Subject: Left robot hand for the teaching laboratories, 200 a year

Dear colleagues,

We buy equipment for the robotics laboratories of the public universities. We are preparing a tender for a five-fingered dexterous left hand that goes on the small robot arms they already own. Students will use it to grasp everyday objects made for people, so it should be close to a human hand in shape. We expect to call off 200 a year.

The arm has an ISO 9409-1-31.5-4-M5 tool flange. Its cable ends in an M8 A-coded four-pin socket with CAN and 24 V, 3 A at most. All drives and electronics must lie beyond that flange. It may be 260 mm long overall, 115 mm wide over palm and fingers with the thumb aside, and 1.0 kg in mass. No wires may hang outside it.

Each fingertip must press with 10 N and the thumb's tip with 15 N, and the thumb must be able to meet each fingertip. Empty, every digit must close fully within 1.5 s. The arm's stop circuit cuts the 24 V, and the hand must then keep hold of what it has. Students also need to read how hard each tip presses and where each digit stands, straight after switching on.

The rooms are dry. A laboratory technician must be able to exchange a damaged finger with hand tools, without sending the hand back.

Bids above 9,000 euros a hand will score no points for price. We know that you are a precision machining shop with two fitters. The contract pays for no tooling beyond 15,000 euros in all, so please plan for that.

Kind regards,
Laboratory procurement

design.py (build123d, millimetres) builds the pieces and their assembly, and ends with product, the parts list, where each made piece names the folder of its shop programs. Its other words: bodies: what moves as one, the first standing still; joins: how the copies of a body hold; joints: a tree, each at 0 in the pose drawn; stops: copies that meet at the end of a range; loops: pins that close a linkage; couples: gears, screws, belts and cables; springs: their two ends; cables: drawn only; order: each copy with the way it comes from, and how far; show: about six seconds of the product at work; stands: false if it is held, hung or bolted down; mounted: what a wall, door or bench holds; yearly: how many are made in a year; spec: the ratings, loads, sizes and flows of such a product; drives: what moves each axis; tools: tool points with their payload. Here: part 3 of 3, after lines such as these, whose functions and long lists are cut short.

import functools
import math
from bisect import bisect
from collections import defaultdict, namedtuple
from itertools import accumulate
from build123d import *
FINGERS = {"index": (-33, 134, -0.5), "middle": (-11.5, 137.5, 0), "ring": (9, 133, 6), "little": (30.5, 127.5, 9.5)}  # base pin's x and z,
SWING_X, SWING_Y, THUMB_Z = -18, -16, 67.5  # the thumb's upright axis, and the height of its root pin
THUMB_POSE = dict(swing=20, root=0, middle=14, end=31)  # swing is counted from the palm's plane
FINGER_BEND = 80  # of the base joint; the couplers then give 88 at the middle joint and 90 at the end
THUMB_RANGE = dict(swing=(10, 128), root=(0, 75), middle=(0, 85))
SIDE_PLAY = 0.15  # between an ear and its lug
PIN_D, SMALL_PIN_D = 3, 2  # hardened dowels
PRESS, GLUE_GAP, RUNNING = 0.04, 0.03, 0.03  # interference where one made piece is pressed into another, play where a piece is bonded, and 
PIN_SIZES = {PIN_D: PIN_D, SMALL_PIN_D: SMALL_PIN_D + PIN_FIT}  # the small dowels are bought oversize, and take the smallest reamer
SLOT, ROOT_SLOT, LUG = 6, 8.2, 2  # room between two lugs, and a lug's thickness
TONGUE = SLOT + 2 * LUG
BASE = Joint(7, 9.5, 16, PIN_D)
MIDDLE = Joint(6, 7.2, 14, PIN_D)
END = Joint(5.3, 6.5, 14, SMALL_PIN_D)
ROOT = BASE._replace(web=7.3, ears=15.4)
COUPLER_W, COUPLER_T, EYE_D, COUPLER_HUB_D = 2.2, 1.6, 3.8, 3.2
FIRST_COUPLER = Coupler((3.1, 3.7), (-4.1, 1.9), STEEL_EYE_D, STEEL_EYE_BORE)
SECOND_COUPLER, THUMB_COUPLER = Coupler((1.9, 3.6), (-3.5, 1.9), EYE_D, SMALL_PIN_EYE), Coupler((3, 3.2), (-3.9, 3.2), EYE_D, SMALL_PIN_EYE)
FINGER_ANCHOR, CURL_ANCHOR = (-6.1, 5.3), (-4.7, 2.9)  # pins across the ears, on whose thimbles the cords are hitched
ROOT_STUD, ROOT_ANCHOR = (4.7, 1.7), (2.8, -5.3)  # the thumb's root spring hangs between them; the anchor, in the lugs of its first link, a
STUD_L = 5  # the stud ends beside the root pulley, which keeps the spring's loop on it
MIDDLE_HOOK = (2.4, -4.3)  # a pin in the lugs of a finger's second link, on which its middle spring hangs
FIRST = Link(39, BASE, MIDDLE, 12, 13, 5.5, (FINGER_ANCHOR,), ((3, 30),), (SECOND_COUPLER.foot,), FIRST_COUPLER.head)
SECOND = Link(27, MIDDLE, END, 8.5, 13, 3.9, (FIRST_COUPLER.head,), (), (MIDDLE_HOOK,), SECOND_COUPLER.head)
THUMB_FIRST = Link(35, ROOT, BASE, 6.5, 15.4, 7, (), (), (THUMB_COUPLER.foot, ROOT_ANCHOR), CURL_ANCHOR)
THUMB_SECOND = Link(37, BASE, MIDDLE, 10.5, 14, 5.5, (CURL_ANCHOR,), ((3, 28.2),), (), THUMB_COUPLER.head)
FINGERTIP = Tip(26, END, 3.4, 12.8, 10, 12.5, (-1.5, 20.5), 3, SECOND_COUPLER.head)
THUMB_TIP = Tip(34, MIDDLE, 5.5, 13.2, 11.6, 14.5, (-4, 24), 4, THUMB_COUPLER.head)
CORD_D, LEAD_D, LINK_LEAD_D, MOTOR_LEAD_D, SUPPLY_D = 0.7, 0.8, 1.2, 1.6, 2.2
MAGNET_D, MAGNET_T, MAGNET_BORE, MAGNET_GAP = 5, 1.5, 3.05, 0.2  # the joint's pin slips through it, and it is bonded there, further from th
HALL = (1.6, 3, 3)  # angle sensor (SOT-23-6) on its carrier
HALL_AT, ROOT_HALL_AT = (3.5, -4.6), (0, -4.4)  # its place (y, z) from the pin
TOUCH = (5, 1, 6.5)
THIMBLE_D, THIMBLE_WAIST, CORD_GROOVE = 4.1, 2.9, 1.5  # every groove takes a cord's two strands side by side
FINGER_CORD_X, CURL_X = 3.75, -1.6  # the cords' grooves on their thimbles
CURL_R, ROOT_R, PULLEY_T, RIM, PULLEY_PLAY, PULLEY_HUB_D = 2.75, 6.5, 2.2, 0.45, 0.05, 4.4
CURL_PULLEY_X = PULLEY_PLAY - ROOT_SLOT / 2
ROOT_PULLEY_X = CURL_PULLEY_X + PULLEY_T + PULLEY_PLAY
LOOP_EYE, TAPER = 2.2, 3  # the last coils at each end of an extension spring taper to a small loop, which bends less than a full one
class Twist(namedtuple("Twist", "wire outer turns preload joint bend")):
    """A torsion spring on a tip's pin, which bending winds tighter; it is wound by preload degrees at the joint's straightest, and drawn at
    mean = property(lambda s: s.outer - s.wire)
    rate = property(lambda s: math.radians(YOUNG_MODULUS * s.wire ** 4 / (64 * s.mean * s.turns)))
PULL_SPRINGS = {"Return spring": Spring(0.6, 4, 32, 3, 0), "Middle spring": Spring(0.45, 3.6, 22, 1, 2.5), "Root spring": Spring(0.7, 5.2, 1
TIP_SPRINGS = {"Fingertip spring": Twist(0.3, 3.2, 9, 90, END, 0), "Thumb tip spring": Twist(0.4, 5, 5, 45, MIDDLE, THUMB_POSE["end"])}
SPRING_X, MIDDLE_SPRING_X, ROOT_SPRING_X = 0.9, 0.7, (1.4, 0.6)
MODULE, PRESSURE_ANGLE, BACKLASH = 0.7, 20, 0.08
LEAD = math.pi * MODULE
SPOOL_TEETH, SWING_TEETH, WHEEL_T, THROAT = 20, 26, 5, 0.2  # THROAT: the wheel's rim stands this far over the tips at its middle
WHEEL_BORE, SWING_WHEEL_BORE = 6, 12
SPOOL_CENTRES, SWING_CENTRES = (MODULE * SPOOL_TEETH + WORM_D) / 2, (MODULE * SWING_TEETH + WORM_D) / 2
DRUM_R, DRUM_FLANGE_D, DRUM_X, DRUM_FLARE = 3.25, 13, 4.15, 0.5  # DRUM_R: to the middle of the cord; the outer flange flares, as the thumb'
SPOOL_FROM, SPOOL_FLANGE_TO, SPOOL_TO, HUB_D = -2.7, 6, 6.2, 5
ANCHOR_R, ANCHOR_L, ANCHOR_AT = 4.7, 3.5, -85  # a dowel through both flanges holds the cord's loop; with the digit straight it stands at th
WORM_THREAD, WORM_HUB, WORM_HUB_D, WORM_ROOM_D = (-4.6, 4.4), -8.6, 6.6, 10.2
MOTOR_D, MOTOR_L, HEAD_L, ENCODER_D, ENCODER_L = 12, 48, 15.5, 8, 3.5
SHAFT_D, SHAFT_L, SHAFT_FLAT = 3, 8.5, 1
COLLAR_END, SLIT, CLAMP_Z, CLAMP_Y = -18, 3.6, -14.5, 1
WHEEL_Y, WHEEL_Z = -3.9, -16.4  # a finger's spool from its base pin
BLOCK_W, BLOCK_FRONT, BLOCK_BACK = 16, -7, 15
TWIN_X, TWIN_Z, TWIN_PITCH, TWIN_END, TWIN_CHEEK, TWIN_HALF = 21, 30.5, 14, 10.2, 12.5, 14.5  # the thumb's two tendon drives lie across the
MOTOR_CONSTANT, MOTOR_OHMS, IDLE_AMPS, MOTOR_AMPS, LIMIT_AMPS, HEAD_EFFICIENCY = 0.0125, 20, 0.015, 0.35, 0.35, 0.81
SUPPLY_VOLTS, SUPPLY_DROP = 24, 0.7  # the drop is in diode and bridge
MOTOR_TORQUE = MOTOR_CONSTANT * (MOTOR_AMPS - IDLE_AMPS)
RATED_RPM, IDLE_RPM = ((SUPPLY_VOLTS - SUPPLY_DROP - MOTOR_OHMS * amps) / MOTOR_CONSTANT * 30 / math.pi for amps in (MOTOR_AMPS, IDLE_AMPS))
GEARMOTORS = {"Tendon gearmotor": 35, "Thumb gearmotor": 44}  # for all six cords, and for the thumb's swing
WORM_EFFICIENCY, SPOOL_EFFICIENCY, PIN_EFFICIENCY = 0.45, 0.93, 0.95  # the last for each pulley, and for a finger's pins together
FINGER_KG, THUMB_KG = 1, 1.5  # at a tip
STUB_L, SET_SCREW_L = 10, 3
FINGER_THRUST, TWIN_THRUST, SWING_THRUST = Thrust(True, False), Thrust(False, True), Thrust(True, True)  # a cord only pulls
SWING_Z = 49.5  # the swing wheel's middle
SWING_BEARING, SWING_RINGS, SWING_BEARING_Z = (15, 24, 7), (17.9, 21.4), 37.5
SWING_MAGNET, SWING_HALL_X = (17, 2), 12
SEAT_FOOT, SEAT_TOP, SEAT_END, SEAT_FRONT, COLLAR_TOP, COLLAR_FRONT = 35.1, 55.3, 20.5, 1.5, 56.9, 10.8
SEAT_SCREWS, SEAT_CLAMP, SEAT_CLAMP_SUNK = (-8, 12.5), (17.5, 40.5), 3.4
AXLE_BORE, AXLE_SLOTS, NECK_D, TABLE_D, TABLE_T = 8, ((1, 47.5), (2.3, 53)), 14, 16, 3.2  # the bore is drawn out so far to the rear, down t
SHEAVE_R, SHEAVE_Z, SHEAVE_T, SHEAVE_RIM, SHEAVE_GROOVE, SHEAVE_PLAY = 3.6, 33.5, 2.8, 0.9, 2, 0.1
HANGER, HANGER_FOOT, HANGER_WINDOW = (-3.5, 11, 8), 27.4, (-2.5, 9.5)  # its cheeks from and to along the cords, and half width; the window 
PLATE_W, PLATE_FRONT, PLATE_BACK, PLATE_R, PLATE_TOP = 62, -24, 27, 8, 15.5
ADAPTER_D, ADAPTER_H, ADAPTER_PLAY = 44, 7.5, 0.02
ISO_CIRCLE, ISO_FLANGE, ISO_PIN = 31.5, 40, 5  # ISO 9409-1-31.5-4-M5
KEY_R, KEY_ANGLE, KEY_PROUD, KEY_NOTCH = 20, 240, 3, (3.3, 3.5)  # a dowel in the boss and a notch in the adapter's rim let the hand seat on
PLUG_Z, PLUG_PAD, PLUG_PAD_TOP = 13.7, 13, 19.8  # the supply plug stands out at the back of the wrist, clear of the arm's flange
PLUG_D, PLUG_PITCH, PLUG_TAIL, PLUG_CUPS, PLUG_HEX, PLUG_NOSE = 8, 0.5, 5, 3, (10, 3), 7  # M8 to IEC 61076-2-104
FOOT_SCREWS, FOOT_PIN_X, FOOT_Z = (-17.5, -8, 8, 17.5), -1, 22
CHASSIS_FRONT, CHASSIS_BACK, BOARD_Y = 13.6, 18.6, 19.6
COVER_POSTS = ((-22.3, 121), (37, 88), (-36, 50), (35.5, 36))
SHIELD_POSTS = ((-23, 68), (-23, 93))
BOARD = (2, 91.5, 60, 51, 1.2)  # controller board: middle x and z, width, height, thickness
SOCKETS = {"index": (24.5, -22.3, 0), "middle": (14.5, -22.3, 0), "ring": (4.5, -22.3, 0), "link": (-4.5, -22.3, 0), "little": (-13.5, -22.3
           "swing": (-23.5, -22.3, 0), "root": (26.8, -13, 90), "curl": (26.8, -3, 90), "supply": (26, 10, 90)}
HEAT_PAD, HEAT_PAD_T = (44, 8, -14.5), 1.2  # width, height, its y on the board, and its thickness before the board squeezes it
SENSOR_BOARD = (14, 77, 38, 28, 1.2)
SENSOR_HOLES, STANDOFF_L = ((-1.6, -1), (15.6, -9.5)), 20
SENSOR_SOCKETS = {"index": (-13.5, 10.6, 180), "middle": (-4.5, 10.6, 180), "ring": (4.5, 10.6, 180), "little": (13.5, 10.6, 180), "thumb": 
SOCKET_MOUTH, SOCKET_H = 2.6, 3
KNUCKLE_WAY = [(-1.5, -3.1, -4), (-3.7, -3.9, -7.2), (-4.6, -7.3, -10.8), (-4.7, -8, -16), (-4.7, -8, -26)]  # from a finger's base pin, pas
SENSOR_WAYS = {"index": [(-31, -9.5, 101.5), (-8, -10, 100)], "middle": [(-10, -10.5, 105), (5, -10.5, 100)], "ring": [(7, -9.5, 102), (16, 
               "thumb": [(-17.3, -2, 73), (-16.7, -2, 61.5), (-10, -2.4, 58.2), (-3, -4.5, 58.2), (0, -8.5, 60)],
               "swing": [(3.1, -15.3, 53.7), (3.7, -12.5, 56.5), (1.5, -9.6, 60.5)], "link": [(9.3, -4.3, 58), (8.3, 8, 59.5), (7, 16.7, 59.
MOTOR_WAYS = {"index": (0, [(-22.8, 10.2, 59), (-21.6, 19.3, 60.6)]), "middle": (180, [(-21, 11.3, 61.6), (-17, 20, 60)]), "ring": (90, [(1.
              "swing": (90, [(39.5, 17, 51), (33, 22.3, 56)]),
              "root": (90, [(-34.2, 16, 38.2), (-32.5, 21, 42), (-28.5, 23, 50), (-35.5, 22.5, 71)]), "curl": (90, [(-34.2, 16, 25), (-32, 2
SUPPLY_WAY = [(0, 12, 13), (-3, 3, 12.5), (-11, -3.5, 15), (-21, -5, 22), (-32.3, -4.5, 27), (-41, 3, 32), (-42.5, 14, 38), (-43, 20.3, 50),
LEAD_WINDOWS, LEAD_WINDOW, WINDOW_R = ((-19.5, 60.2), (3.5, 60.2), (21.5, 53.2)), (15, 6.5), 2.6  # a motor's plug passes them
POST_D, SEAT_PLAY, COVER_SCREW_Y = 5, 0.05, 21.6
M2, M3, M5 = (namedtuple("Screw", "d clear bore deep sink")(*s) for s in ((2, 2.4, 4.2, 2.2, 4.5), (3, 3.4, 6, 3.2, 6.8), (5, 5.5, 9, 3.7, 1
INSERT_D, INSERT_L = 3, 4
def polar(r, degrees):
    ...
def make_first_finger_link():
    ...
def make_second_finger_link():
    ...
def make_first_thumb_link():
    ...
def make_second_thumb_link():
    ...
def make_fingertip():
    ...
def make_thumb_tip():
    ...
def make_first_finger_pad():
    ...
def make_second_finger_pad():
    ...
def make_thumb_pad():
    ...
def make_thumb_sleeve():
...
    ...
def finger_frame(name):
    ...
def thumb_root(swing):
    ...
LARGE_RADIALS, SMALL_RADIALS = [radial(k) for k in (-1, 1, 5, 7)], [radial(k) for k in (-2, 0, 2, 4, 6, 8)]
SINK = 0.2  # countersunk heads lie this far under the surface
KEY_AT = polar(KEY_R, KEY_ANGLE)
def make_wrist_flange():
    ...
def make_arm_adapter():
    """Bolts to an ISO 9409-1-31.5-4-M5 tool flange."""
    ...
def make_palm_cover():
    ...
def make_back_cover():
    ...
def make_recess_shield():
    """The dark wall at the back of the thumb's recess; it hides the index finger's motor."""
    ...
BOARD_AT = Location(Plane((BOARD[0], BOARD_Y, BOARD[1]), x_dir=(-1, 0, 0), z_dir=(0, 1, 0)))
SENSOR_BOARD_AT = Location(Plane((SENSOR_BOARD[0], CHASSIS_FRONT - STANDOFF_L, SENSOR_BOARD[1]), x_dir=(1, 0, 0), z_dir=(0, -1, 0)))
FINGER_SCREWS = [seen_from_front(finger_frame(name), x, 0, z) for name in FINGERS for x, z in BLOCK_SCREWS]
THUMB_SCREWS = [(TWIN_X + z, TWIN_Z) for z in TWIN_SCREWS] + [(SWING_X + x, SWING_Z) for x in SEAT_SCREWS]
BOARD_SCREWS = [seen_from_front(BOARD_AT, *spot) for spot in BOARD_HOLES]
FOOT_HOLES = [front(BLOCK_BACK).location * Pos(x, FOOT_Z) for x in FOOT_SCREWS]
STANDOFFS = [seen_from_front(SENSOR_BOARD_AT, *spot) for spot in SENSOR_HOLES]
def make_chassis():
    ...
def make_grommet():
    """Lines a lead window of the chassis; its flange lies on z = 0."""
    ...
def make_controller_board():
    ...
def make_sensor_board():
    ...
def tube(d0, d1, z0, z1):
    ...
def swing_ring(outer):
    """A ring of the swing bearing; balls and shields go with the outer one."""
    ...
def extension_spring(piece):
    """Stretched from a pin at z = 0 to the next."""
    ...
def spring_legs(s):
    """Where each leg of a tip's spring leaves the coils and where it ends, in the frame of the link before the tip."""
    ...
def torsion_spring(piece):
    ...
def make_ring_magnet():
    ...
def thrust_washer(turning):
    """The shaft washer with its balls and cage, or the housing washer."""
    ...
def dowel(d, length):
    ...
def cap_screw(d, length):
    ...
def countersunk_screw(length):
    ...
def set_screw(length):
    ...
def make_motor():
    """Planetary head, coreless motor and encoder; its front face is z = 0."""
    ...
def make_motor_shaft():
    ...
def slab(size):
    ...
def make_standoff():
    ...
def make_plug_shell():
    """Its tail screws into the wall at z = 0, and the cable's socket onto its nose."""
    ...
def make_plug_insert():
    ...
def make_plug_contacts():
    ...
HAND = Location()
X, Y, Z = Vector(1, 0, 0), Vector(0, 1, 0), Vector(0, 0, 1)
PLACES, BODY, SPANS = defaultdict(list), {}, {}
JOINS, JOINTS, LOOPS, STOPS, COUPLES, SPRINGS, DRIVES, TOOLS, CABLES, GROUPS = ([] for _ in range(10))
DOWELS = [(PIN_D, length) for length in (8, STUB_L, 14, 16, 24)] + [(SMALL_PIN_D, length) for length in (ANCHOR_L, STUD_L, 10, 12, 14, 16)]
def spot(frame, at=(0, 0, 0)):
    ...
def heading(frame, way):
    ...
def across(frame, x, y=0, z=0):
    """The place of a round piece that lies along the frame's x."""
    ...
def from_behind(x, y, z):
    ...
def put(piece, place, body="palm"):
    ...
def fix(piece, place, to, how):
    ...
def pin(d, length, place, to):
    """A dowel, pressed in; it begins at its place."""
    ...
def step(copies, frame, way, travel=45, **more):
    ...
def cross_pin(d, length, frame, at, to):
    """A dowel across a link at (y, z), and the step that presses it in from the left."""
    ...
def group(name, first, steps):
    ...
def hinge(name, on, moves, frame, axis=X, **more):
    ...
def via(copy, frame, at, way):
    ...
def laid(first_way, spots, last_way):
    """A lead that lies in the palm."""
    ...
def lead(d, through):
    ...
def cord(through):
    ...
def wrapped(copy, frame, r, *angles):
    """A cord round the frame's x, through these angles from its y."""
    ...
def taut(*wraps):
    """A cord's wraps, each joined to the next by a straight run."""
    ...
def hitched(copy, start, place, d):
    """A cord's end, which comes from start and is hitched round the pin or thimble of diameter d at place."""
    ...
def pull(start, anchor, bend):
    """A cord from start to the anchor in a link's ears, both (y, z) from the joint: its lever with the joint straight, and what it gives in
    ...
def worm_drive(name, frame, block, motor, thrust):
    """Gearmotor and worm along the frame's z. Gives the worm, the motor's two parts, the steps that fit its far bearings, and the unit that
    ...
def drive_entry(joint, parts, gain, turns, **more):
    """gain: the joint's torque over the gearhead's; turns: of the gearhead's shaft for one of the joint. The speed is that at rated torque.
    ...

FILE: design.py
def motor_lead(name, frame, thrust, last_way):
    angle, spots = MOTOR_WAYS[name]
    out = Vector(polar(1, angle))
    lead(MOTOR_LEAD_D, laid(heading(frame, out), [spot(frame, out * ENCODER_D / 2 + Z * (thrust.face - MOTOR_L + ENCODER_L / 2)), *spots, board_socket(name)], last_way))


def tendon_drive(name, frame, block, joint, motor, thrust, levers, losses, way=1, **more):
    """One drive that pulls a joint's cord; way is the side of its drum. Gives the cord as it lies on the drum, and the steps up to its axle.
    The cord leaves the drum's front, away from the worm's thrust bearing."""
    worm, parts, far, unit = worm_drive(name, frame * Pos(0, SPOOL_CENTRES, 0), block, motor, thrust)
    axle, sense = frame * Rot(0, 90 - 90 * way, 0), 1 if thrust.inner else -1
    spool = put("Spool", across(axle, 0) * Rot(0, 0, way * sense * ANCHOR_AT), f"{name} spool")
    anchor = pin(SMALL_PIN_D, ANCHOR_L, PLACES["Spool"][-1] * Pos(ANCHOR_R, 0, SPOOL_FLANGE_TO - ANCHOR_L), spool)
    wheel = fix("Spool wheel", across(axle, 0), spool, "press")
    hinge(f"{name} spool", block, spool, frame)
    lever, per_radian = levers
    COUPLES.append({"follows": f"{name} spool", "drive": joint, "ratio": round(sense * per_radian / DRUM_R, 4), "cable": True})  # the mean over the bend
    COUPLES.append({"follows": f"{name} worm", "drive": f"{name} spool", "ratio": -SPOOL_TEETH, "between": [worm, wheel]})
    drive_entry(joint, parts, SPOOL_TEETH * WORM_EFFICIENCY * SPOOL_EFFICIENCY * PIN_EFFICIENCY ** losses * lever / DRUM_R, SPOOL_TEETH * per_radian / DRUM_R, **more)
    start, *wound = wrapped(block, frame * Pos(way * DRUM_X, 0, 0), DRUM_R, *(sense * angle for angle in (ANCHOR_AT, -117, -148, -180)))
    return [[BODY[spool], *start[1:]], *wound], [*far, step(unit, frame, -Z), step(group(f"{name} spool", spool, [step(anchor, axle, X, 10), step(wheel, axle, -X, 10)]), frame, -Y, 25)]


# ---- digits
LEAD_X, LEAD_Y, TIP_LEAD_X = 0.4, -2.2, 2.4  # the sensor lead runs in front of the springs and pins, where bending slackens it, and beside a tip's spring


def bushes(frame, lug, j):
    half = (ROOT_SLOT if j is ROOT else SLOT) / 2
    return [step(fix("Bush" if j.pin == PIN_D else "Small bush", across(frame, x), lug, "press"), frame, way, 12) for x, way in ((half, X), (-half - LUG, -X))]


def angle_sensor(piece, frame, lug, joint_pin, half=SLOT / 2, at=HALL_AT):
    """The sensor on the right lug, and the magnet that the joint's pin slips through; adhesive is wicked into its bore when the pin is home."""
    return [step(fix(piece, frame * Pos(half - HALL[0] / 2, *at), lug, "glue"), frame, -X, 2),
            step(fix("Ring magnet", across(frame, half - MAGNET_GAP - MAGNET_T), joint_pin, "glue"), frame, -Y, 20)]


def spring(piece, lug, foot, link, head):
    """It lies in the link's channel, between two pins, each given by the place where the loop lies on it."""
    copy = put(piece, Location(Plane(foot.position, z_dir=head.position - foot.position, x_dir=(head.position - foot.position).cross(Vector(heading(foot, -Y))))), BODY[link])
    SPRINGS.append({"copy": copy, "from": [BODY[lug], spot(foot)], "to": [BODY[link], spot(head)]})
    SPANS[piece] = (head.position - foot.position).length
    return copy


def tip_spring(piece, frame, lug, tip):
    """It is held between the lugs while the tip goes on, and the joint's pin passes through its coils."""
    copy, ((_, foot), (_, head)) = put(piece, frame, BODY[lug]), spring_legs(TIP_SPRINGS[piece])
    SPRINGS.append({"copy": copy, "from": [BODY[lug], spot(frame, foot)], "to": [BODY[tip], spot(frame, head)]})
    return step(copy, frame, Z, 20)


def coupler(name, piece, frame, lug, beyond):
    """It crosses the link at frame, from the lugs before it to the ears beyond it."""
    foot, head = TIES[piece].pins(*TIES[piece].pose)
    copy = put(piece, frame * Pos(foot) * Rot(-math.degrees(math.atan2((head - foot).Y, (head - foot).Z)), 0, 0), name)
    hinge(name, lug, copy, frame * Pos(foot))
    LOOPS.append({"between": [name, BODY[beyond]], "at": spot(frame, head), "axis": heading(frame, X)})
    return copy


def slid_on(copy, frame, lift, shift):
    """A link goes on over its coupler, whose head must pass under the link's bridge."""
    return {"put": [copy], "path": [[round(v, 3) for v in (frame * Pos(move)).position - frame.position] for move in (Z * lift, Z * 6 - Y * shift, Z * 30)]}


def sensor_lead(link, frame, tip, through):
    """From the touch sensor, between the coupler's hub and the pin of the tip's joint, and on through these points."""
    (_, y, z), hub = touch_at(tip), Vector(0, *tip.ear_pin)
    gap = X * TIP_LEAD_X + hub - hub.normalized() * ((COUPLER_HUB_D + LEAD_D) / 2 + 0.07)
    lead(LEAD_D, [via(link, frame, (0, y - TOUCH[1] / 2, z - TOUCH[2] / 2), -Z), via(link, frame, (0, y - TOUCH[1] / 2, tip.core - 1), -Z), via(link, frame, (TIP_LEAD_X, -1, hub.Z + 2.5), -Z),
                  via(link, frame, gap, X.cross(hub)), *through])


def past_pin(link, frame, j, x=LEAD_X):
    return via(link, frame, (x, -(j.pin + LEAD_D) / 2 - 0.1, 0), (0, -0.1, -1))


def at_sensor(lug, frame):
    """Where the lead meets an angle sensor's carrier, and how it goes on from there."""
    x, y, z = SLOT / 2 - HALL[0] / 2, HALL_AT[0] - HALL[1] / 2, HALL_AT[1]
    return via(lug, frame, (x, y, z), (0.3, 1, -0.2)), [via(lug, frame, (x, y, z - HALL[2] / 3), (0, -1, -0.4)), via(lug, frame, (2 * LEAD_X, LEAD_Y, -12), -Z)]


def tip_steps(copy, frame, tip, cap, kg):
    """The pin through the coupler's head, the touch sensor and the cap."""
    TOOLS.append({"on": copy, "at": spot(frame, touch_at(tip)), "payload_kg": kg})
    return [cross_pin(SMALL_PIN_D, tip.joint.ears, frame, tip.ear_pin, copy), step(fix("Touch sensor", frame * Pos(touch_at(tip)) * Pos(0, -TOUCH[1] / 2, 0), copy, "glue"), frame, -Y, 10),
            step(fix(cap, frame, copy, "glue"), frame, -Y, 20)]


def anchor_steps(piece, frame, at, link):
    """The thimble runs free on its pin; it stands in the body of its link."""
    return [step(put(piece, across(frame, 0, *at), BODY[link]), frame, -Y, 15), cross_pin(SMALL_PIN_D, BASE.ears, frame, at, link)]


def sensor_socket(name):
    x, y, turn = SENSOR_SOCKETS[name]
    return spot(SENSOR_BOARD_AT * Pos(x, y, SENSOR_BOARD[4]) * Rot(0, 0, turn), (0, -SOCKET_MOUTH, SOCKET_H / 2))


def board_socket(name):
    x, y, turn = SOCKETS[name]
    return spot(BOARD_AT * Pos(x, y, BOARD[4]) * Rot(0, 0, turn), (0, -SOCKET_MOUTH, SOCKET_H / 2))

def finger(name):
    base = finger_frame(name)
    middle, end, drive = base * Pos(0, 0, FIRST.length), base * Pos(0, 0, FIRST.length + SECOND.length), base * Pos(0, WHEEL_Y, WHEEL_Z)
    block, first, second, tip = put("Knuckle block", base), put("First finger link", base, f"{name} first"), put("Second finger link", middle, f"{name} second"), put("Fingertip", end, f"{name} tip")
    middle_bend = TIES["First coupler"].follows(FINGER_BEND)
    for part, lug, link, frame, most in (("base", block, first, base, FINGER_BEND), ("middle", first, second, middle, middle_bend), ("end", second, tip, end, TIES["Second coupler"].follows(middle_bend))):
        hinge(f"{name} {part}", lug, link, frame, range=[0, math.ceil(most)])
    STOPS.extend({"joint": f"{name} base", "at": at, "between": [first, block]} for at in (0, FINGER_BEND))
    wound, steps = tendon_drive(name, drive, block, f"{name} base", "Tendon gearmotor", FINGER_THRUST, pull((WHEEL_Y - DRUM_R, WHEEL_Z), FINGER_ANCHOR, FINGER_BEND), 1)
    steps += [cross_pin(PIN_D, BLOCK_W, drive, (0, 0), block), step(put("Screw M2x12", across(drive, BLOCK_W / 2 - M2.deep, CLAMP_Y, CLAMP_Z)), base, X, 20),
              step(fix("Finger drum guard", drive, block, "glue"), base, -Y, 20)]

    (hook,) = FIRST.body_pins
    steps += [*bushes(base, block, BASE), step(coupler(f"{name} first coupler", "First coupler", base, block, second), base, Z),
              step(spring("Return spring", block, base * Pos(SPRING_X, *FIRST_COUPLER.foot), first, base * Pos(SPRING_X, *hook)), base, Y, 20), cross_pin(SMALL_PIN_D, TONGUE, base, FIRST_COUPLER.foot, block)]
    middle_pin = cross_pin(PIN_D, MIDDLE.ears, middle, (0, 0), second)
    sensor, magnet = angle_sensor("Angle sensor A", middle, first, middle_pin["put"][0])
    steps += [slid_on(group(f"{name} first link", first, [*bushes(middle, first, MIDDLE), sensor]), base, 16, 1.8), cross_pin(PIN_D, BASE.ears, base, (0, 0), first),
              cross_pin(SMALL_PIN_D, 12, base, hook, first), *anchor_steps("Finger thimble", base, FINGER_ANCHOR, first)]
    steps += [{**magnet, "from": heading(base, Z)}, step(coupler(f"{name} second coupler", "Second coupler", middle, first, tip), base, Z),
              step(spring("Middle spring", first, middle * Pos(MIDDLE_SPRING_X, *SECOND_COUPLER.foot), second, end * Pos(MIDDLE_SPRING_X, *MIDDLE_HOOK)), base, Z, 20),
              cross_pin(SMALL_PIN_D, TONGUE, middle, SECOND_COUPLER.foot, first),
              slid_on(group(f"{name} second link", second, bushes(end, second, END)), middle, 8, 2), middle_pin, cross_pin(SMALL_PIN_D, MIDDLE.ears, middle, FIRST_COUPLER.head, second)]
    steps += [cross_pin(SMALL_PIN_D, TONGUE, end, MIDDLE_HOOK, second), tip_spring("Fingertip spring", end, second, tip),
              step(tip, end, Z, 30), cross_pin(END.pin, END.ears, end, (0, 0), tip), *tip_steps(tip, end, FINGERTIP, "Fingertip cap", FINGER_KG),
              step(fix("First finger pad", base, first, "glue"), base, -Y, 25), step(fix("Second finger pad", middle, second, "glue"), base, -Y, 25)]

    cord(taut(wound, hitched(first, wound[-1], base * Pos(FINGER_CORD_X, *FINGER_ANCHOR), THIMBLE_WAIST)))
    arrives, leaves = at_sensor(first, middle)
    sensor_lead(tip, end, FINGERTIP, [via(second, middle, (2 * LEAD_X, LEAD_Y + 1, 14), -Z), past_pin(second, middle, MIDDLE), arrives])
    down = [spot(base, at) for at in KNUCKLE_WAY]
    lead(LEAD_D, [*leaves, via(first, base, (LEAD_X, LEAD_Y - 0.6, 10), -Z), via(block, base, (0, LEAD_Y - 0.6, 0), (-0.2, 0, -1)), *laid(heading(base, (-0.55, -0.1, -1)), [*down, *SENSOR_WAYS[name], sensor_socket(name)], -Z)])
    motor_lead(name, drive * Pos(0, SPOOL_CENTRES, 0), FINGER_THRUST, Z)
    return group(name, block, steps)


TWIN_AT = Location(Plane((TWIN_X, WHEEL_Y, TWIN_Z), x_dir=-Z, z_dir=X))
TWIN_WAYS = {"root": 1, "curl": -1}


def thumb_drives():
    """Gives the group, and both cords as they lie on their drums."""
    block, steps, cords = put("Thumb drive block", TWIN_AT), [], {}
    curl = pull((-CURL_R, -THUMB_FIRST.length), CURL_ANCHOR, THUMB_RANGE["middle"][1])
    # The curl cord passes the root pin at CURL_R, so its drive also turns with the root; its spool's couple leaves that out
    for (name, way), joint, levers, more in zip(TWIN_WAYS.items(), ("thumb root", "thumb middle"), ((ROOT_R, ROOT_R), curl), ({}, {"with": "thumb root"})):
        drive = TWIN_AT * Pos(-way * TWIN_PITCH / 2, 0, 0)
        cords[name], built = tendon_drive(f"thumb {name}", drive, block, joint, "Tendon gearmotor", TWIN_THRUST, levers, 2, way, **more)
        steps += built
        motor_lead(name, drive * Pos(0, SPOOL_CENTRES, 0), TWIN_THRUST, X)
    steps += [cross_pin(PIN_D, 24, TWIN_AT, (0, 0), block), step(put("Screw M2x25", across(TWIN_AT, TWIN_CHEEK, CLAMP_Y, CLAMP_Z)), TWIN_AT, X, 35),
              step(fix("Thumb drum guard", TWIN_AT * Rot(0, 180, 0), block, "glue"), TWIN_AT, -Y, 20)]
    return group("thumb drives", block, steps), cords


def thumb_base(upright, root):
    """The seat with its sheaves, the carrier and the swing drive. Gives seat, carrier, the sheaves' places and the steps."""
    seat, carrier = put("Thumb seat", upright), put("Thumb carrier", root * Rot(90, 0, 0), "thumb carrier")
    drive, hanger = upright * SWING_WORM_AT, upright * HANGER_AT * Rot(0, 0, -90)
    wheel = fix("Swing wheel", across(drive, 0, -SWING_CENTRES), carrier, "press")
    ends = [end - THUMB_POSE["swing"] for end in THUMB_RANGE["swing"]]
    hinge("thumb swing", seat, carrier, upright * Pos(0, 0, THUMB_Z), Z, range=ends)
    STOPS.extend({"joint": "thumb swing", "at": end, "between": [carrier, seat]} for end in ends)
    worm, motor, far, unit = worm_drive("thumb swing", drive, seat, "Thumb gearmotor", SWING_THRUST)
    COUPLES.append({"follows": "thumb swing worm", "drive": "thumb swing", "ratio": -SWING_TEETH, "between": [worm, wheel]})
    drive_entry("thumb swing", motor, SWING_TEETH * WORM_EFFICIENCY, SWING_TEETH)
    motor_lead("swing", drive, SWING_THRUST, Z)
    # Sheaves and pulleys run free on their greased pins; they stand in the body that carries them
    sheaves = {name: hanger * Pos(-way * (SHEAVE_T + SHEAVE_PLAY / 2) / 2, *SHEAVE_AT) for name, way in TWIN_WAYS.items()}
    hub = fix("Swing hub", upright, carrier, "glue")  # hub and rings are set in retaining compound
    rings = [fix(f"Swing bearing {ring} ring", upright * Pos(0, 0, SWING_BEARING_Z), to, "glue") for ring, to in (("outer", seat), ("inner", hub))]
    magnet = fix("Swing magnet", upright * Pos(0, 0, SWING_Z + WHEEL_T / 2), carrier, "glue")
    steps = [*(step(put("Cord sheave", across(place, 0)), HAND, -Z, 15) for place in sheaves.values()), *(cross_pin(d, 2 * HANGER[2], hanger, at, seat) for d, at in ((PIN_D, SHEAVE_AT), (SMALL_PIN_D, KEEPER_PIN_AT))),
             step(rings, HAND, Z), *far, step(group("carrier", carrier, [step(piece, HAND, -Z, 25) for piece in (magnet, wheel, hub)]), HAND, Z), step(unit, drive, -Z, 35, lead=LEAD, at=spot(drive)),
             step(put("Screw M2x12", upright * Pos(SEAT_CLAMP[0], SEAT_FRONT + SEAT_CLAMP_SUNK, SEAT_CLAMP[1]) * Rot(90, 0, 0)), HAND, -Y, 30)]
    sensor = upright * Pos(SWING_HALL_X, SEAT_FRONT - HALL[0] / 2, SWING_Z + WHEEL_T / 2 + 0.5)
    steps.append(step(fix("Angle sensor C", sensor * Rot(0, 0, 90), seat, "glue"), HAND, -Y, 10))
    lead(LEAD_D, laid(X, [spot(sensor, X * HALL[1] / 2), *SENSOR_WAYS["swing"], sensor_socket("thumb")], Z))
    return seat, carrier, sheaves, steps


def thumb(cords):
    root = thumb_root(THUMB_POSE["swing"])
    seat, carrier, sheaves, steps = thumb_base(Pos(SWING_X, SWING_Y, 0), root)
    pins, frames = [root], []
    for link, part in zip((THUMB_FIRST, THUMB_SECOND, THUMB_TIP), ("root", "middle", "end")):
        frames.append(pins[-1] * Rot(THUMB_POSE[part], 0, 0))
        pins.append(frames[-1] * Pos(0, 0, link.length))
    first, second, tip = (put(piece, frame, f"thumb {part}") for piece, frame, part in zip(("First thumb link", "Second thumb link", "Thumb tip"), frames, ("first", "second", "tip")))
    ranges = {**THUMB_RANGE, "end": [TIES["Thumb coupler"].follows(bend) for bend in THUMB_RANGE["middle"]]}
    for part, lug, link, frame in zip(("root", "middle", "end"), (carrier, first, second), (first, second, tip), pins):
        hinge(f"thumb {part}", lug, link, frame, range=[whole(bend - THUMB_POSE[part]) for whole, bend in zip((math.floor, math.ceil), ranges[part])])
    STOPS.extend({"joint": f"thumb {part}", "at": -THUMB_POSE[part], "between": pair} for part, pair in (("root", [first, carrier]), ("middle", [second, first])))

    root_pin = fix("Thumb root pin", across(root, -ROOT.ears / 2), first, "press")
    steps += [*bushes(root, carrier, ROOT), step(fix("Cord keeper", across(root, -ROOT_SLOT / 2), carrier, "glue"), root, -Z, 10), *angle_sensor("Angle sensor B", root, carrier, root_pin, ROOT_SLOT / 2, ROOT_HALL_AT),
              *(step(put(piece, across(root, x), BODY[first]), root, Z, 20) for piece, x in (("Curl pulley", CURL_PULLEY_X), ("Root pulley", ROOT_PULLEY_X))),
              step(spring("Root spring", carrier, root * Pos(ROOT_SPRING_X[0], *ROOT_STUD), first, pins[1] * Pos(ROOT_SPRING_X[1], *ROOT_ANCHOR)), root, Z, 20),
              step(pin(SMALL_PIN_D, STUD_L, across(root, ROOT_PULLEY_X + PULLEY_T + SIDE_PLAY, *ROOT_STUD), carrier), root, X, 12),
              step(group("first thumb link", first, bushes(pins[1], first, BASE)), frames[0], Z), step(root_pin, root, -X, 25), cross_pin(SMALL_PIN_D, TONGUE, pins[1], ROOT_ANCHOR, first),
              step(fix("Thumb sleeve", frames[0], first, "glue"), frames[0], Z)]
    (hook,) = THUMB_SECOND.body_pins
    end_pin = cross_pin(PIN_D, MIDDLE.ears, frames[2], (0, 0), tip)
    sensor, magnet = angle_sensor("Angle sensor A", pins[2], second, end_pin["put"][0])
    steps += [step(coupler("thumb coupler", "Thumb coupler", frames[1], first, tip), frames[1], Z),
              step(spring("Curl spring", first, pins[1] * Pos(SPRING_X, *THUMB_COUPLER.foot), second, frames[1] * Pos(SPRING_X, *hook)), frames[1], Z, 20),
              cross_pin(SMALL_PIN_D, TONGUE, pins[1], THUMB_COUPLER.foot, first),
              slid_on(group("second thumb link", second, [*bushes(pins[2], second, MIDDLE), sensor]), frames[1], 16, 2.3), cross_pin(PIN_D, BASE.ears, frames[1], (0, 0), second),
              cross_pin(SMALL_PIN_D, 12, frames[1], hook, second), *anchor_steps("Thumb thimble", frames[1], CURL_ANCHOR, second),
              {**magnet, "from": heading(pins[2], Z)}, tip_spring("Thumb tip spring", pins[2], second, tip), step(tip, frames[2], Z, 30), end_pin,
              *tip_steps(tip, frames[2], THUMB_TIP, "Thumb cap", THUMB_KG), step(fix("Thumb pad", frames[1], second, "glue"), frames[1], -Y, 25)]

    for name, x, r, angles, link, anchor, d in (("root", ROOT_PULLEY_X, ROOT_R, (281, 220, 162), first, pins[1] * Pos(0.7 - SLOT / 2, *ROOT_ANCHOR), SMALL_PIN_D),
                                                ("curl", CURL_PULLEY_X, CURL_R, (275, 230, 184), second, frames[1] * Pos(CURL_X, *CURL_ANCHOR), THIMBLE_WAIST)):
        *held, carried = wrapped(carrier, root * Pos(x + PULLEY_T / 2, 0, 0), r, *angles)
        cord(taut(cords[name], wrapped(seat, sheaves[name], SHEAVE_R, 270, 225, 180), [*held, [BODY[first], *carried[1:]]], hitched(link, carried, anchor, d)))
    arrives, leaves = at_sensor(second, pins[2])
    sensor_lead(tip, frames[2], THUMB_TIP, [via(second, pins[2], (TIP_LEAD_X, *polar(MAGNET_D / 2 + LEAD_D, 230)), (0, 1, -0.8)), arrives])
    x, (y, z) = ROOT_SLOT / 2 - HALL[0] / 2, ROOT_HALL_AT
    lead(LEAD_D, [*leaves, past_pin(second, frames[1], BASE, 2 * LEAD_X), via(first, frames[0], (2, LEAD_Y, 20), -Z), via(first, frames[0], (x, -MAGNET_D / 2 - 2 * LEAD_D, 2), -Z),
                  via(carrier, root, (x, y - HALL[1] / 2, z), (0, 1, -0.3))])
    # Behind the carrier, clear of the cords, a loose arch takes up the swing
    lead(LEAD_D, [via(carrier, root, (x, y, z - HALL[2] / 2), -Z), via(carrier, root, (x + 0.5, -4, 2 * z), -Y), *laid((0, 0.3, -1), [*SENSOR_WAYS["thumb"], sensor_socket("thumb")], Z)])
    return group("thumb", seat, steps)


# ---- palm
def screws(piece, spots, y):
    return step([put(piece, from_behind(x, y, z)) for x, z in spots], HAND, Y, 25)


def with_inserts(piece, spots):
    cover = put(piece, HAND)
    return step(group(piece.lower(), cover, [step([fix("Insert", from_behind(x, CHASSIS_FRONT, z), cover, "press") for x, z in spots], HAND, Y, 10)]), HAND, -Y, 110)


def hand():
    chassis, flange, panel = put("Chassis", HAND), put("Wrist flange", HAND), from_behind(0, PLATE_BACK, PLUG_Z)
    shell = put("Wrist plug shell", panel)
    plug = step([shell, fix("Wrist plug insert", panel, shell, "glue"), put("Wrist plug contacts", panel)], HAND, Y, 20)  # sold potted
    key, foot = pin(PIN_D, 8, Pos(*KEY_AT, ADAPTER_H - KEY_PROUD), flange), pin(PIN_D, 8, from_behind(FOOT_PIN_X, BLOCK_BACK, FOOT_Z), flange)
    drives, cords = thumb_drives()
    steps = [{"put": [flange]}, step(key, HAND, Z, 15), plug, step(foot, HAND, -Y), {"put": [chassis], "path": [[0, -4.2, 0], [0, 0, 20]]},
             step([put("Foot screw", hole * Pos(0, 0, -SINK)) for hole in FOOT_HOLES], HAND, -Y, 15)]
    steps.append(step([fix("Grommet", from_behind(x, CHASSIS_BACK, z), chassis, "glue") for x, z in LEAD_WINDOWS], HAND, Y, 10))
    steps += [{"put": [drives], "path": [[0, -1.5, 0], [0, 0, 5], [0, -50, 0]]}, screws("Screw M3x10", THUMB_SCREWS[:2], CHASSIS_BACK)]
    steps += [with_inserts("Recess shield", SHIELD_POSTS), screws("Screw M2x6", SHIELD_POSTS, CHASSIS_BACK - M2.deep)]
    steps += [step(thumb(cords), HAND, -Y, 60), screws("Screw M3x10", THUMB_SCREWS[2:], CHASSIS_BACK)]
    for k, name in enumerate(FINGERS):
        steps += [step(finger(name), finger_frame(name), Z, 80), screws("Screw M2x6", FINGER_SCREWS[2 * k:2 * k + 2], CHASSIS_BACK - M2.deep)]
    steps += [step([put("Standoff", Pos(x, CHASSIS_FRONT, z) * Rot(90, 0, 0)) for x, z in STANDOFFS], HAND, -Y), step(put("Sensor board", SENSOR_BOARD_AT), HAND, -Y),
              step([put("Screw M2x5", SENSOR_BOARD_AT * Pos(*hole, SENSOR_BOARD[4])) for hole in SENSOR_HOLES], HAND, -Y, 25),
              step(fix("Thermal pad", BOARD_AT * Pos(0, HEAT_PAD[2], CHASSIS_BACK - BOARD_Y + HEAT_PAD_T / 2), chassis, "glue"), HAND, Y, 15), step(put("Controller board", BOARD_AT), HAND, Y, 15),
              screws("Screw M2x5", BOARD_SCREWS, BOARD_Y + BOARD[4]), with_inserts("Palm cover", COVER_POSTS), step(put("Back cover", HAND), HAND, Y), screws("Screw M2x12", COVER_POSTS, COVER_SCREW_Y),
              step(put("Arm adapter", HAND), HAND, -Z, 12)]
    steps += [step(put("Wrist screw", place * Pos(0, 0, -SINK)), place, Z, 12) for place in LARGE_RADIALS]
    steps += [step(put("Set screw, thread lock", place * Pos(0, 0, -ADAPTER_PLAY)), place, Z, 12) for place in SMALL_RADIALS]
    lead(LINK_LEAD_D, laid(-Z, [sensor_socket("link"), *SENSOR_WAYS["link"], board_socket("link")], Z))
    lead(SUPPLY_D, laid(-Y, [spot(panel, (0, 0, -PLUG_TAIL - PLUG_CUPS)), *SUPPLY_WAY, board_socket("supply")], X))
    return steps


STEPS = hand()


def placed(piece, part):
    return [place * part for place in PLACES[piece]]


if __name__ == "__main__":
    assembly = Compound(children=[
        *placed("Wrist flange", make_wrist_flange()),  # Wrist flange
        *placed("Arm adapter", make_arm_adapter()),  # Arm adapter
        *placed("Chassis", make_chassis()),  # Chassis
        *placed("Palm cover", make_palm_cover()),  # Palm cover
        *placed("Back cover", make_back_cover()),  # Back cover
        *placed("Recess shield", make_recess_shield()),  # Recess shield
        *placed("Knuckle block", make_knuckle_block()),  # Knuckle block
        *placed("First finger link", make_first_finger_link()),  # First finger link
        *placed("Second finger link", make_second_finger_link()),  # Second finger link
        *placed("Fingertip", make_fingertip()),  # Fingertip
        *placed("First finger pad", make_first_finger_pad()),  # First finger pad
        *placed("Second finger pad", make_second_finger_pad()),  # Second finger pad
        *placed("Fingertip cap", make_fingertip_cap()),  # Fingertip cap
        *placed("Thumb seat", make_thumb_seat()),  # Thumb seat
        *placed("Thumb carrier", make_thumb_carrier()),  # Thumb carrier
        *placed("Swing hub", make_swing_hub()),  # Swing hub
        *placed("Thumb drive block", make_thumb_drive_block()),  # Thumb drive block
        *placed("First thumb link", make_first_thumb_link()),  # First thumb link
        *placed("Second thumb link", make_second_thumb_link()),  # Second thumb link
        *placed("Thumb tip", make_thumb_tip()),  # Thumb tip
        *placed("Thumb sleeve", make_thumb_sleeve()),  # Thumb sleeve
        *placed("Thumb pad", make_thumb_pad()),  # Thumb pad
        *placed("Thumb cap", make_thumb_cap()),  # Thumb cap
        *placed("Thumb root pin", make_thumb_root_pin()),  # Thumb root pin
        *placed("First coupler", make_first_coupler()),  # First coupler
        *placed("Second coupler", make_second_coupler()),  # Second coupler
        *placed("Thumb coupler", make_thumb_coupler()),  # Thumb coupler
        *placed("Finger thimble", make_finger_thimble()),  # Finger thimble
        *placed("Thumb thimble", make_thumb_thimble()),  # Thumb thimble
        *placed("Root pulley", make_root_pulley()),  # Root pulley
        *placed("Curl pulley", make_curl_pulley()),  # Curl pulley
        *placed("Cord sheave", make_cord_sheave()),  # Cord sheave
        *placed("Cord keeper", make_cord_keeper()),  # Cord keeper
        *placed("Spool", make_spool()),  # Spool
        *placed("Finger drum guard", make_finger_drum_guard()),  # Finger drum guard
        *placed("Thumb drum guard", make_thumb_drum_guard()),  # Thumb drum guard
        *placed("Bush", make_bush()),  # Bush
        *placed("Small bush", make_small_bush()),  # Small bush
        *placed("Grommet", make_grommet()),  # Grommet
        *placed("Controller board", make_controller_board()),  # Controller board
        *placed("Sensor board", make_sensor_board()),  # Sensor board
        *placed("Return spring", extension_spring("Return spring")),  # Return spring
        *placed("Middle spring", extension_spring("Middle spring")),  # Middle spring
        *placed("Root spring", extension_spring("Root spring")),  # Root spring
        *placed("Curl spring", extension_spring("Curl spring")),  # Curl spring
        *placed("Fingertip spring", torsion_spring("Fingertip spring")),  # Fingertip spring
        *placed("Thumb tip spring", torsion_spring("Thumb tip spring")),  # Thumb tip spring
        *placed("Worm", make_worm()),  # Worm
        *placed("Spool wheel", worm_wheel(SPOOL_TEETH, WHEEL_BORE)),  # Spool wheel
        *placed("Swing wheel", worm_wheel(SWING_TEETH, SWING_WHEEL_BORE)),  # Swing wheel
        *placed("Swing bearing outer ring", swing_ring(True)),  # Swing bearing outer ring
        *placed("Swing bearing inner ring", swing_ring(False)),  # Swing bearing inner ring
        *placed("Thrust bearing housing washer", thrust_washer(False)),  # Thrust bearing housing washer
        *placed("Thrust bearing shaft washer", thrust_washer(True)),  # Thrust bearing shaft washer
        *placed("Tendon gearmotor", make_motor()),  # Tendon gearmotor
        *placed("Tendon gearmotor shaft", make_motor_shaft()),  # Tendon gearmotor shaft
        *placed("Thumb gearmotor", make_motor()),  # Thumb gearmotor
        *placed("Thumb gearmotor shaft", make_motor_shaft()),  # Thumb gearmotor shaft
        *placed("Pin 3x8", dowel(3, 8)),  # Pin 3x8
        *placed("Pin 3x10", dowel(3, 10)),  # Pin 3x10
        *placed("Pin 3x14", dowel(3, 14)),  # Pin 3x14
        *placed("Pin 3x16", dowel(3, 16)),  # Pin 3x16
        *placed("Pin 3x24", dowel(3, 24)),  # Pin 3x24
        *placed("Pin 2x3.5", dowel(2, ANCHOR_L)),  # Pin 2x3.5
        *placed("Pin 2x5", dowel(2, STUD_L)),  # Pin 2x5
        *placed("Pin 2x10", dowel(2, 10)),  # Pin 2x10
        *placed("Pin 2x12", dowel(2, 12)),  # Pin 2x12
        *placed("Pin 2x14", dowel(2, 14)),  # Pin 2x14
        *placed("Pin 2x16", dowel(2, 16)),  # Pin 2x16
        *placed("Ring magnet", make_ring_magnet()),  # Ring magnet
        *placed("Swing magnet", tube(NECK_D + 2 * GLUE_GAP, SWING_MAGNET[0], 0, SWING_MAGNET[1])),  # Swing magnet
        *placed("Angle sensor A", slab(HALL)),  # Angle sensor A
        *placed("Angle sensor B", slab(HALL)),  # Angle sensor B
        *placed("Angle sensor C", slab(HALL)),  # Angle sensor C
        *placed("Touch sensor", slab(TOUCH)),  # Touch sensor
        *placed("Thermal pad", slab((*HEAT_PAD[:2], HEAT_PAD_T))),  # Thermal pad
        *placed("Screw M2x5", cap_screw(2, 5)),  # Screw M2x5
        *placed("Screw M2x6", cap_screw(2, 6)),  # Screw M2x6
        *placed("Screw M2x12", cap_screw(2, 12)),  # Screw M2x12
        *placed("Screw M2x25", cap_screw(2, 25)),  # Screw M2x25
        *placed("Screw M3x10", cap_screw(3, 10)),  # Screw M3x10
        *placed("Foot screw", countersunk_screw(8)),  # Foot screw
        *placed("Wrist screw", countersunk_screw(6)),  # Wrist screw
        *placed("Set screw, thread lock", set_screw(SET_SCREW_L)),  # Set screw, thread lock
        *placed("Insert", tube(M2.d, INSERT_D, -INSERT_L, 0)),  # Insert
        *placed("Standoff", make_standoff()),  # Standoff
        *placed("Wrist plug shell", make_plug_shell()),  # Wrist plug shell
        *placed("Wrist plug insert", make_plug_insert()),  # Wrist plug insert
        *placed("Wrist plug contacts", make_plug_contacts()),  # Wrist plug contacts
    ])


def made(material, finish, *names, **more):
    return {name: {"folder": name.lower().replace(" ", "_"), "material": material, "finish": finish, **more} for name in names}


def bought(name, *pieces, **more):
    return {piece: {"bought": name, **more} for piece in pieces}


def gearmotor(piece):
    ratio = GEARMOTORS[piece]
    name = (f"coreless DC gear motor 12 mm, {SUPPLY_VOLTS} V {MOTOR_AMPS} A, {MOTOR_OHMS} ohm, planetary {ratio}:1, {MOTOR_TORQUE * ratio * HEAD_EFFICIENCY:.3f} N m at {RATED_RPM / ratio:.0f} rpm, "
            f"{IDLE_RPM / ratio:.0f} rpm without load, EMI suppressed, with encoder")
    return {**bought(name, piece, material="steel", finish="steel", grams=29), **bought(name, f"{piece} shaft", material="steel", finish="steel", grams=1)}


def spring_name(s):
    if isinstance(s, Twist):
        return f"torsion spring, music wire {s.wire}, outside {s.outer}, {s.turns} turns, {s.rate:.3f} N mm/deg, wound {s.preload} deg from free when fitted"
    return (f"extension spring with tapered ends and loops of {LOOP_EYE} inside{f', one on a shank of {s.shank}' * bool(s.shank)}, music wire {s.wire}, outside {s.outer}, {s.coils} coils, "
            f"free length {s.free:.1f}, {s.rate:.2f} N/mm, initial tension {s.initial} N")


def thread(male, d, pitch, z0, z1):
    return {"male": male, "d": d, "pitch": pitch, "from": [0, 0, z0], "to": [0, 0, z1]}


ALUMINIUM, PLUG = "aluminium 6061-T6", "circular connector M8 A, male, 4 pins, panel, front mount, 30 V, 3 A"
OPEN = {f"{name} base": 0 for name in FINGERS}

product = {
    "name": "Dexterous robot hand",
    "yearly": 200,
    "pieces": {
        **made(ALUMINIUM, "aluminium", "Wrist flange", "Arm adapter", "Chassis", "Thumb drive block"),
        **made(ALUMINIUM, "#e6e8ee paint", "Knuckle block", "First finger link", "Second finger link", "Fingertip", "First thumb link", "Second thumb link", "Thumb tip"),
        **made("aluminium 7075-T6", "black anodised", "Thumb seat", "Thumb carrier", "Swing hub"),
        **made("PA12", "#0c1058 paint", "Palm cover"),
        **made("PA12", "black paint", "Back cover", "Recess shield"),
        **made("rubber NBR", "#2450b8 plastic", "First finger pad", "Second finger pad", "Thumb sleeve", "Thumb pad"),
        **made("rubber NBR", "#14142e plastic", "Fingertip cap", "Thumb cap"),
        **made("alloy steel 42CrMo4", "blackened steel", "Thumb root pin", "First coupler"),
        **made("phosphor bronze", "bronze", "Second coupler", "Thumb coupler", *THIMBLES, "Root pulley", "Curl pulley", "Cord sheave", "Spool", "Bush", "Small bush"),
        **made("PA12", "white plastic", "Grommet"),
        **made("PA12", "black plastic", "Cord keeper", "Finger drum guard", "Thumb drum guard"),
        **made("FR4", "green plastic", "Controller board", "Sensor board"),
        **{piece: {"bought": spring_name(s), "material": "spring steel", "finish": "steel"} for piece, s in {**PULL_SPRINGS, **TIP_SPRINGS}.items()},
        **bought(f"worm, module {MODULE}, one start, right hand, bore {SHAFT_D}, case-hardened and ground", "Worm", material="case-hardening steel 16MnCr5, 58 HRC", finish="ground steel",
                 threads=[{"male": False, "d": M2.d, "pitch": 0.4, "from": [WORM_HUB_D / 2, 0, SET_SCREW_Z], "to": [SHAFT_D / 2, 0, SET_SCREW_Z]}]),
        **{piece: {"bought": f"worm wheel, throated, module {MODULE}, {count} teeth, right hand, bore {bore} H7", "material": "aluminium bronze CuAl10Ni5Fe4", "finish": "bronze"}
           for piece, count, bore in (("Spool wheel", SPOOL_TEETH, WHEEL_BORE), ("Swing wheel", SWING_TEETH, SWING_WHEEL_BORE))},
        **bought("double-row angular contact ball bearing 3802-2Z, 15 x 24 x 7", "Swing bearing outer ring", "Swing bearing inner ring", material="bearing steel 100Cr6", finish="steel"),
        **bought("thrust ball bearing F3-8M, 3 x 8 x 3.5", "Thrust bearing housing washer", "Thrust bearing shaft washer", material="bearing steel 100Cr6", finish="steel"),
        **{piece: entry for name in GEARMOTORS for piece, entry in gearmotor(name).items()},

        **{f"Pin {d}x{length}": {"bought": f"hardened dowel pin {d} m6 x {length}, steel, ISO 8734" if d == PIN_D else f"hardened dowel pin {PIN_SIZES[d]} x {length}, steel, oversize",
                                "material": "hardened steel, 60 HRC", "finish": "ground steel"} for d, length in DOWELS},
        # All screws go in with a medium thread lock
        **{f"Screw {size}": {"bought": f"ISO4762 {size}"} for size in ("M2x5", "M2x6", "M2x12", "M2x25", "M3x10")},
        **bought("ISO10642 M3x8", "Foot screw"),
        **bought("ISO10642 M3x6", "Wrist screw", finish="blackened steel"),
        **bought(f"ISO4026 M2x{SET_SCREW_L}", "Set screw, thread lock", finish="blackened steel"),
        **bought(f"INSERT M2x{INSERT_L}", "Insert"),
        **bought(f"male-female hexagon standoff M2 x {STANDOFF_L} + 3, 4 across flats, brass", "Standoff", material="brass", finish="brass",
                 threads=[thread(True, 2, 0.4, 0, -3), thread(False, 2, 0.4, STANDOFF_L, STANDOFF_L - 6)]),
        **bought(f"ring magnet {MAGNET_D} x {MAGNET_BORE} x {MAGNET_T}, NdFeB bonded in PA12, magnetised across", "Ring magnet", material="PA12", finish="black plastic", grams=0.1),
        **bought(f"ring magnet {SWING_MAGNET[0]} x {NECK_D} x {SWING_MAGNET[1]}, NdFeB, magnetised across", "Swing magnet", material="steel", finish="nickel"),
        **{f"Angle sensor {code}": {"bought": f"Hall angle sensor TMAG5273{code}1, I2C address {address}, 3.3 V, on flex carrier", "material": "FR4", "finish": "black plastic", "grams": 0.05}
           for code, address in (("A", "0x35"), ("B", "0x22"), ("C", "0x78"))},
        **bought("tactile force sensor 5 x 6.5, I2C, 3.3 V, 20 N", "Touch sensor", material="FR4", finish="black plastic", grams=0.1),
        **bought(f"thermal pad {HEAT_PAD[0]} x {HEAT_PAD[1]} x {HEAT_PAD_T}, self-adhesive, 3 W/mK", "Thermal pad", material="silicone", finish="grey rubber"),
        **bought(PLUG, "Wrist plug shell", material="brass, nickel plated", finish="nickel", grams=3.5, threads=[thread(True, PLUG_D, PLUG_PITCH, 0, -PLUG_TAIL)]),
        **bought(PLUG, "Wrist plug insert", material="pa66", finish="black plastic", grams=0.3),
        **bought(PLUG, "Wrist plug contacts", material="brass, gold plated", finish="gold", grams=0.4),
    },
    "bodies": {body: [copy for copy in BODY if BODY[copy] == body] for body in dict.fromkeys(BODY.values())},
    "joins": JOINS,
    "joints": JOINTS,
    "loops": LOOPS,
    "stops": STOPS,
    "couples": COUPLES,
    "springs": SPRINGS,
    "drives": DRIVES,
    "tools": TOOLS,
    # 24 V, 3 A at most, and CAN come from the arm through the plug at the back of the wrist and the supply lead to the controller board. The arm's stop circuit cuts the 24 V; the worms then hold the grip until it comes back.
    # 24 V rail, behind fuse, diode and surge clamp: seven bridges, each limited to 0.35 A; the processor reads their currents. A six-core lead takes each bridge to its gearmotor and brings back its encoder.
    # 3.3 V rail, 0.3 A, from the board's step-down converter: processor, CAN transceiver and encoders, and through the link lead the sensor board.
    # The sensor board switches I2C to five four-core leads, one a digit. A finger's has one angle sensor, since its couplers tie the other joints to that one, and the touch sensor.
    # The thumb's forks at its plug, and has three angle sensors of three different factory addresses (swing, root and end), and the touch sensor.
    # All leads have PTFE jackets, and their plugs are left undrawn
    # The wires are sleeved over the wrist plug's solder cups
    # The white cords are endless loops of braided UHMWPE, 0.7 mm and 750 N a strand: one a finger, two for the thumb. Each is threaded under its spool's anchor dowel, hitched round its thimble or pin, and spliced.
    # It pulls with two strands and meets no edge; bent round a dowel it holds 950 N, which is 3.1 times the rated pull of every drive. One strand is drawn
    "cables": CABLES,
    "order": GROUPS + STEPS,
    "show": [
        {"move": {"little base": 80, "ring base": 60, "middle base": 40, "index base": 20, "thumb middle": -THUMB_POSE["middle"]}, "seconds": 1.75},
        {"move": {"ring base": 80, "middle base": 80, "index base": 80}, "seconds": 1.3},
        {"move": OPEN, "seconds": 1.75},
        {"move": {"thumb swing": 53, "thumb root": 35, "thumb middle": 0, "index base": 41.5, "middle base": 22, "ring base": 15, "little base": 10}, "seconds": 0.9},
        {"move": {"thumb swing": 78, "thumb middle": 1, "index base": 12, "middle base": 30}, "seconds": 0.65},
        {"move": {"middle base": 42.5, "ring base": 22}, "seconds": 0.3},
        {"move": {"thumb swing": 100, "thumb root": 28, "thumb middle": 3, "middle base": 12, "ring base": 30}, "seconds": 0.7},
        {"move": {"ring base": 43.5, "little base": 22}, "seconds": 0.3},
        {"move": {"thumb swing": 108, "thumb root": 20, "thumb middle": 2, "ring base": 12, "little base": 34}, "seconds": 0.7},
        {"move": {"little base": 46}, "seconds": 0.3},
        {"move": {**OPEN, "thumb swing": 80, "thumb root": 42, "thumb middle": 35}, "seconds": 1},
        {"move": {"thumb swing": 0, "thumb root": 0, "thumb middle": 0}, "seconds": 1.25},
    ],
    "spec": {"grams": 860, "volts": SUPPLY_VOLTS, "watts": 72, "mates": [["Arm adapter-1", f"PCD {ISO_CIRCLE}"]]},
    "stands": False,
    "mounted": ["Arm adapter-1"],
}
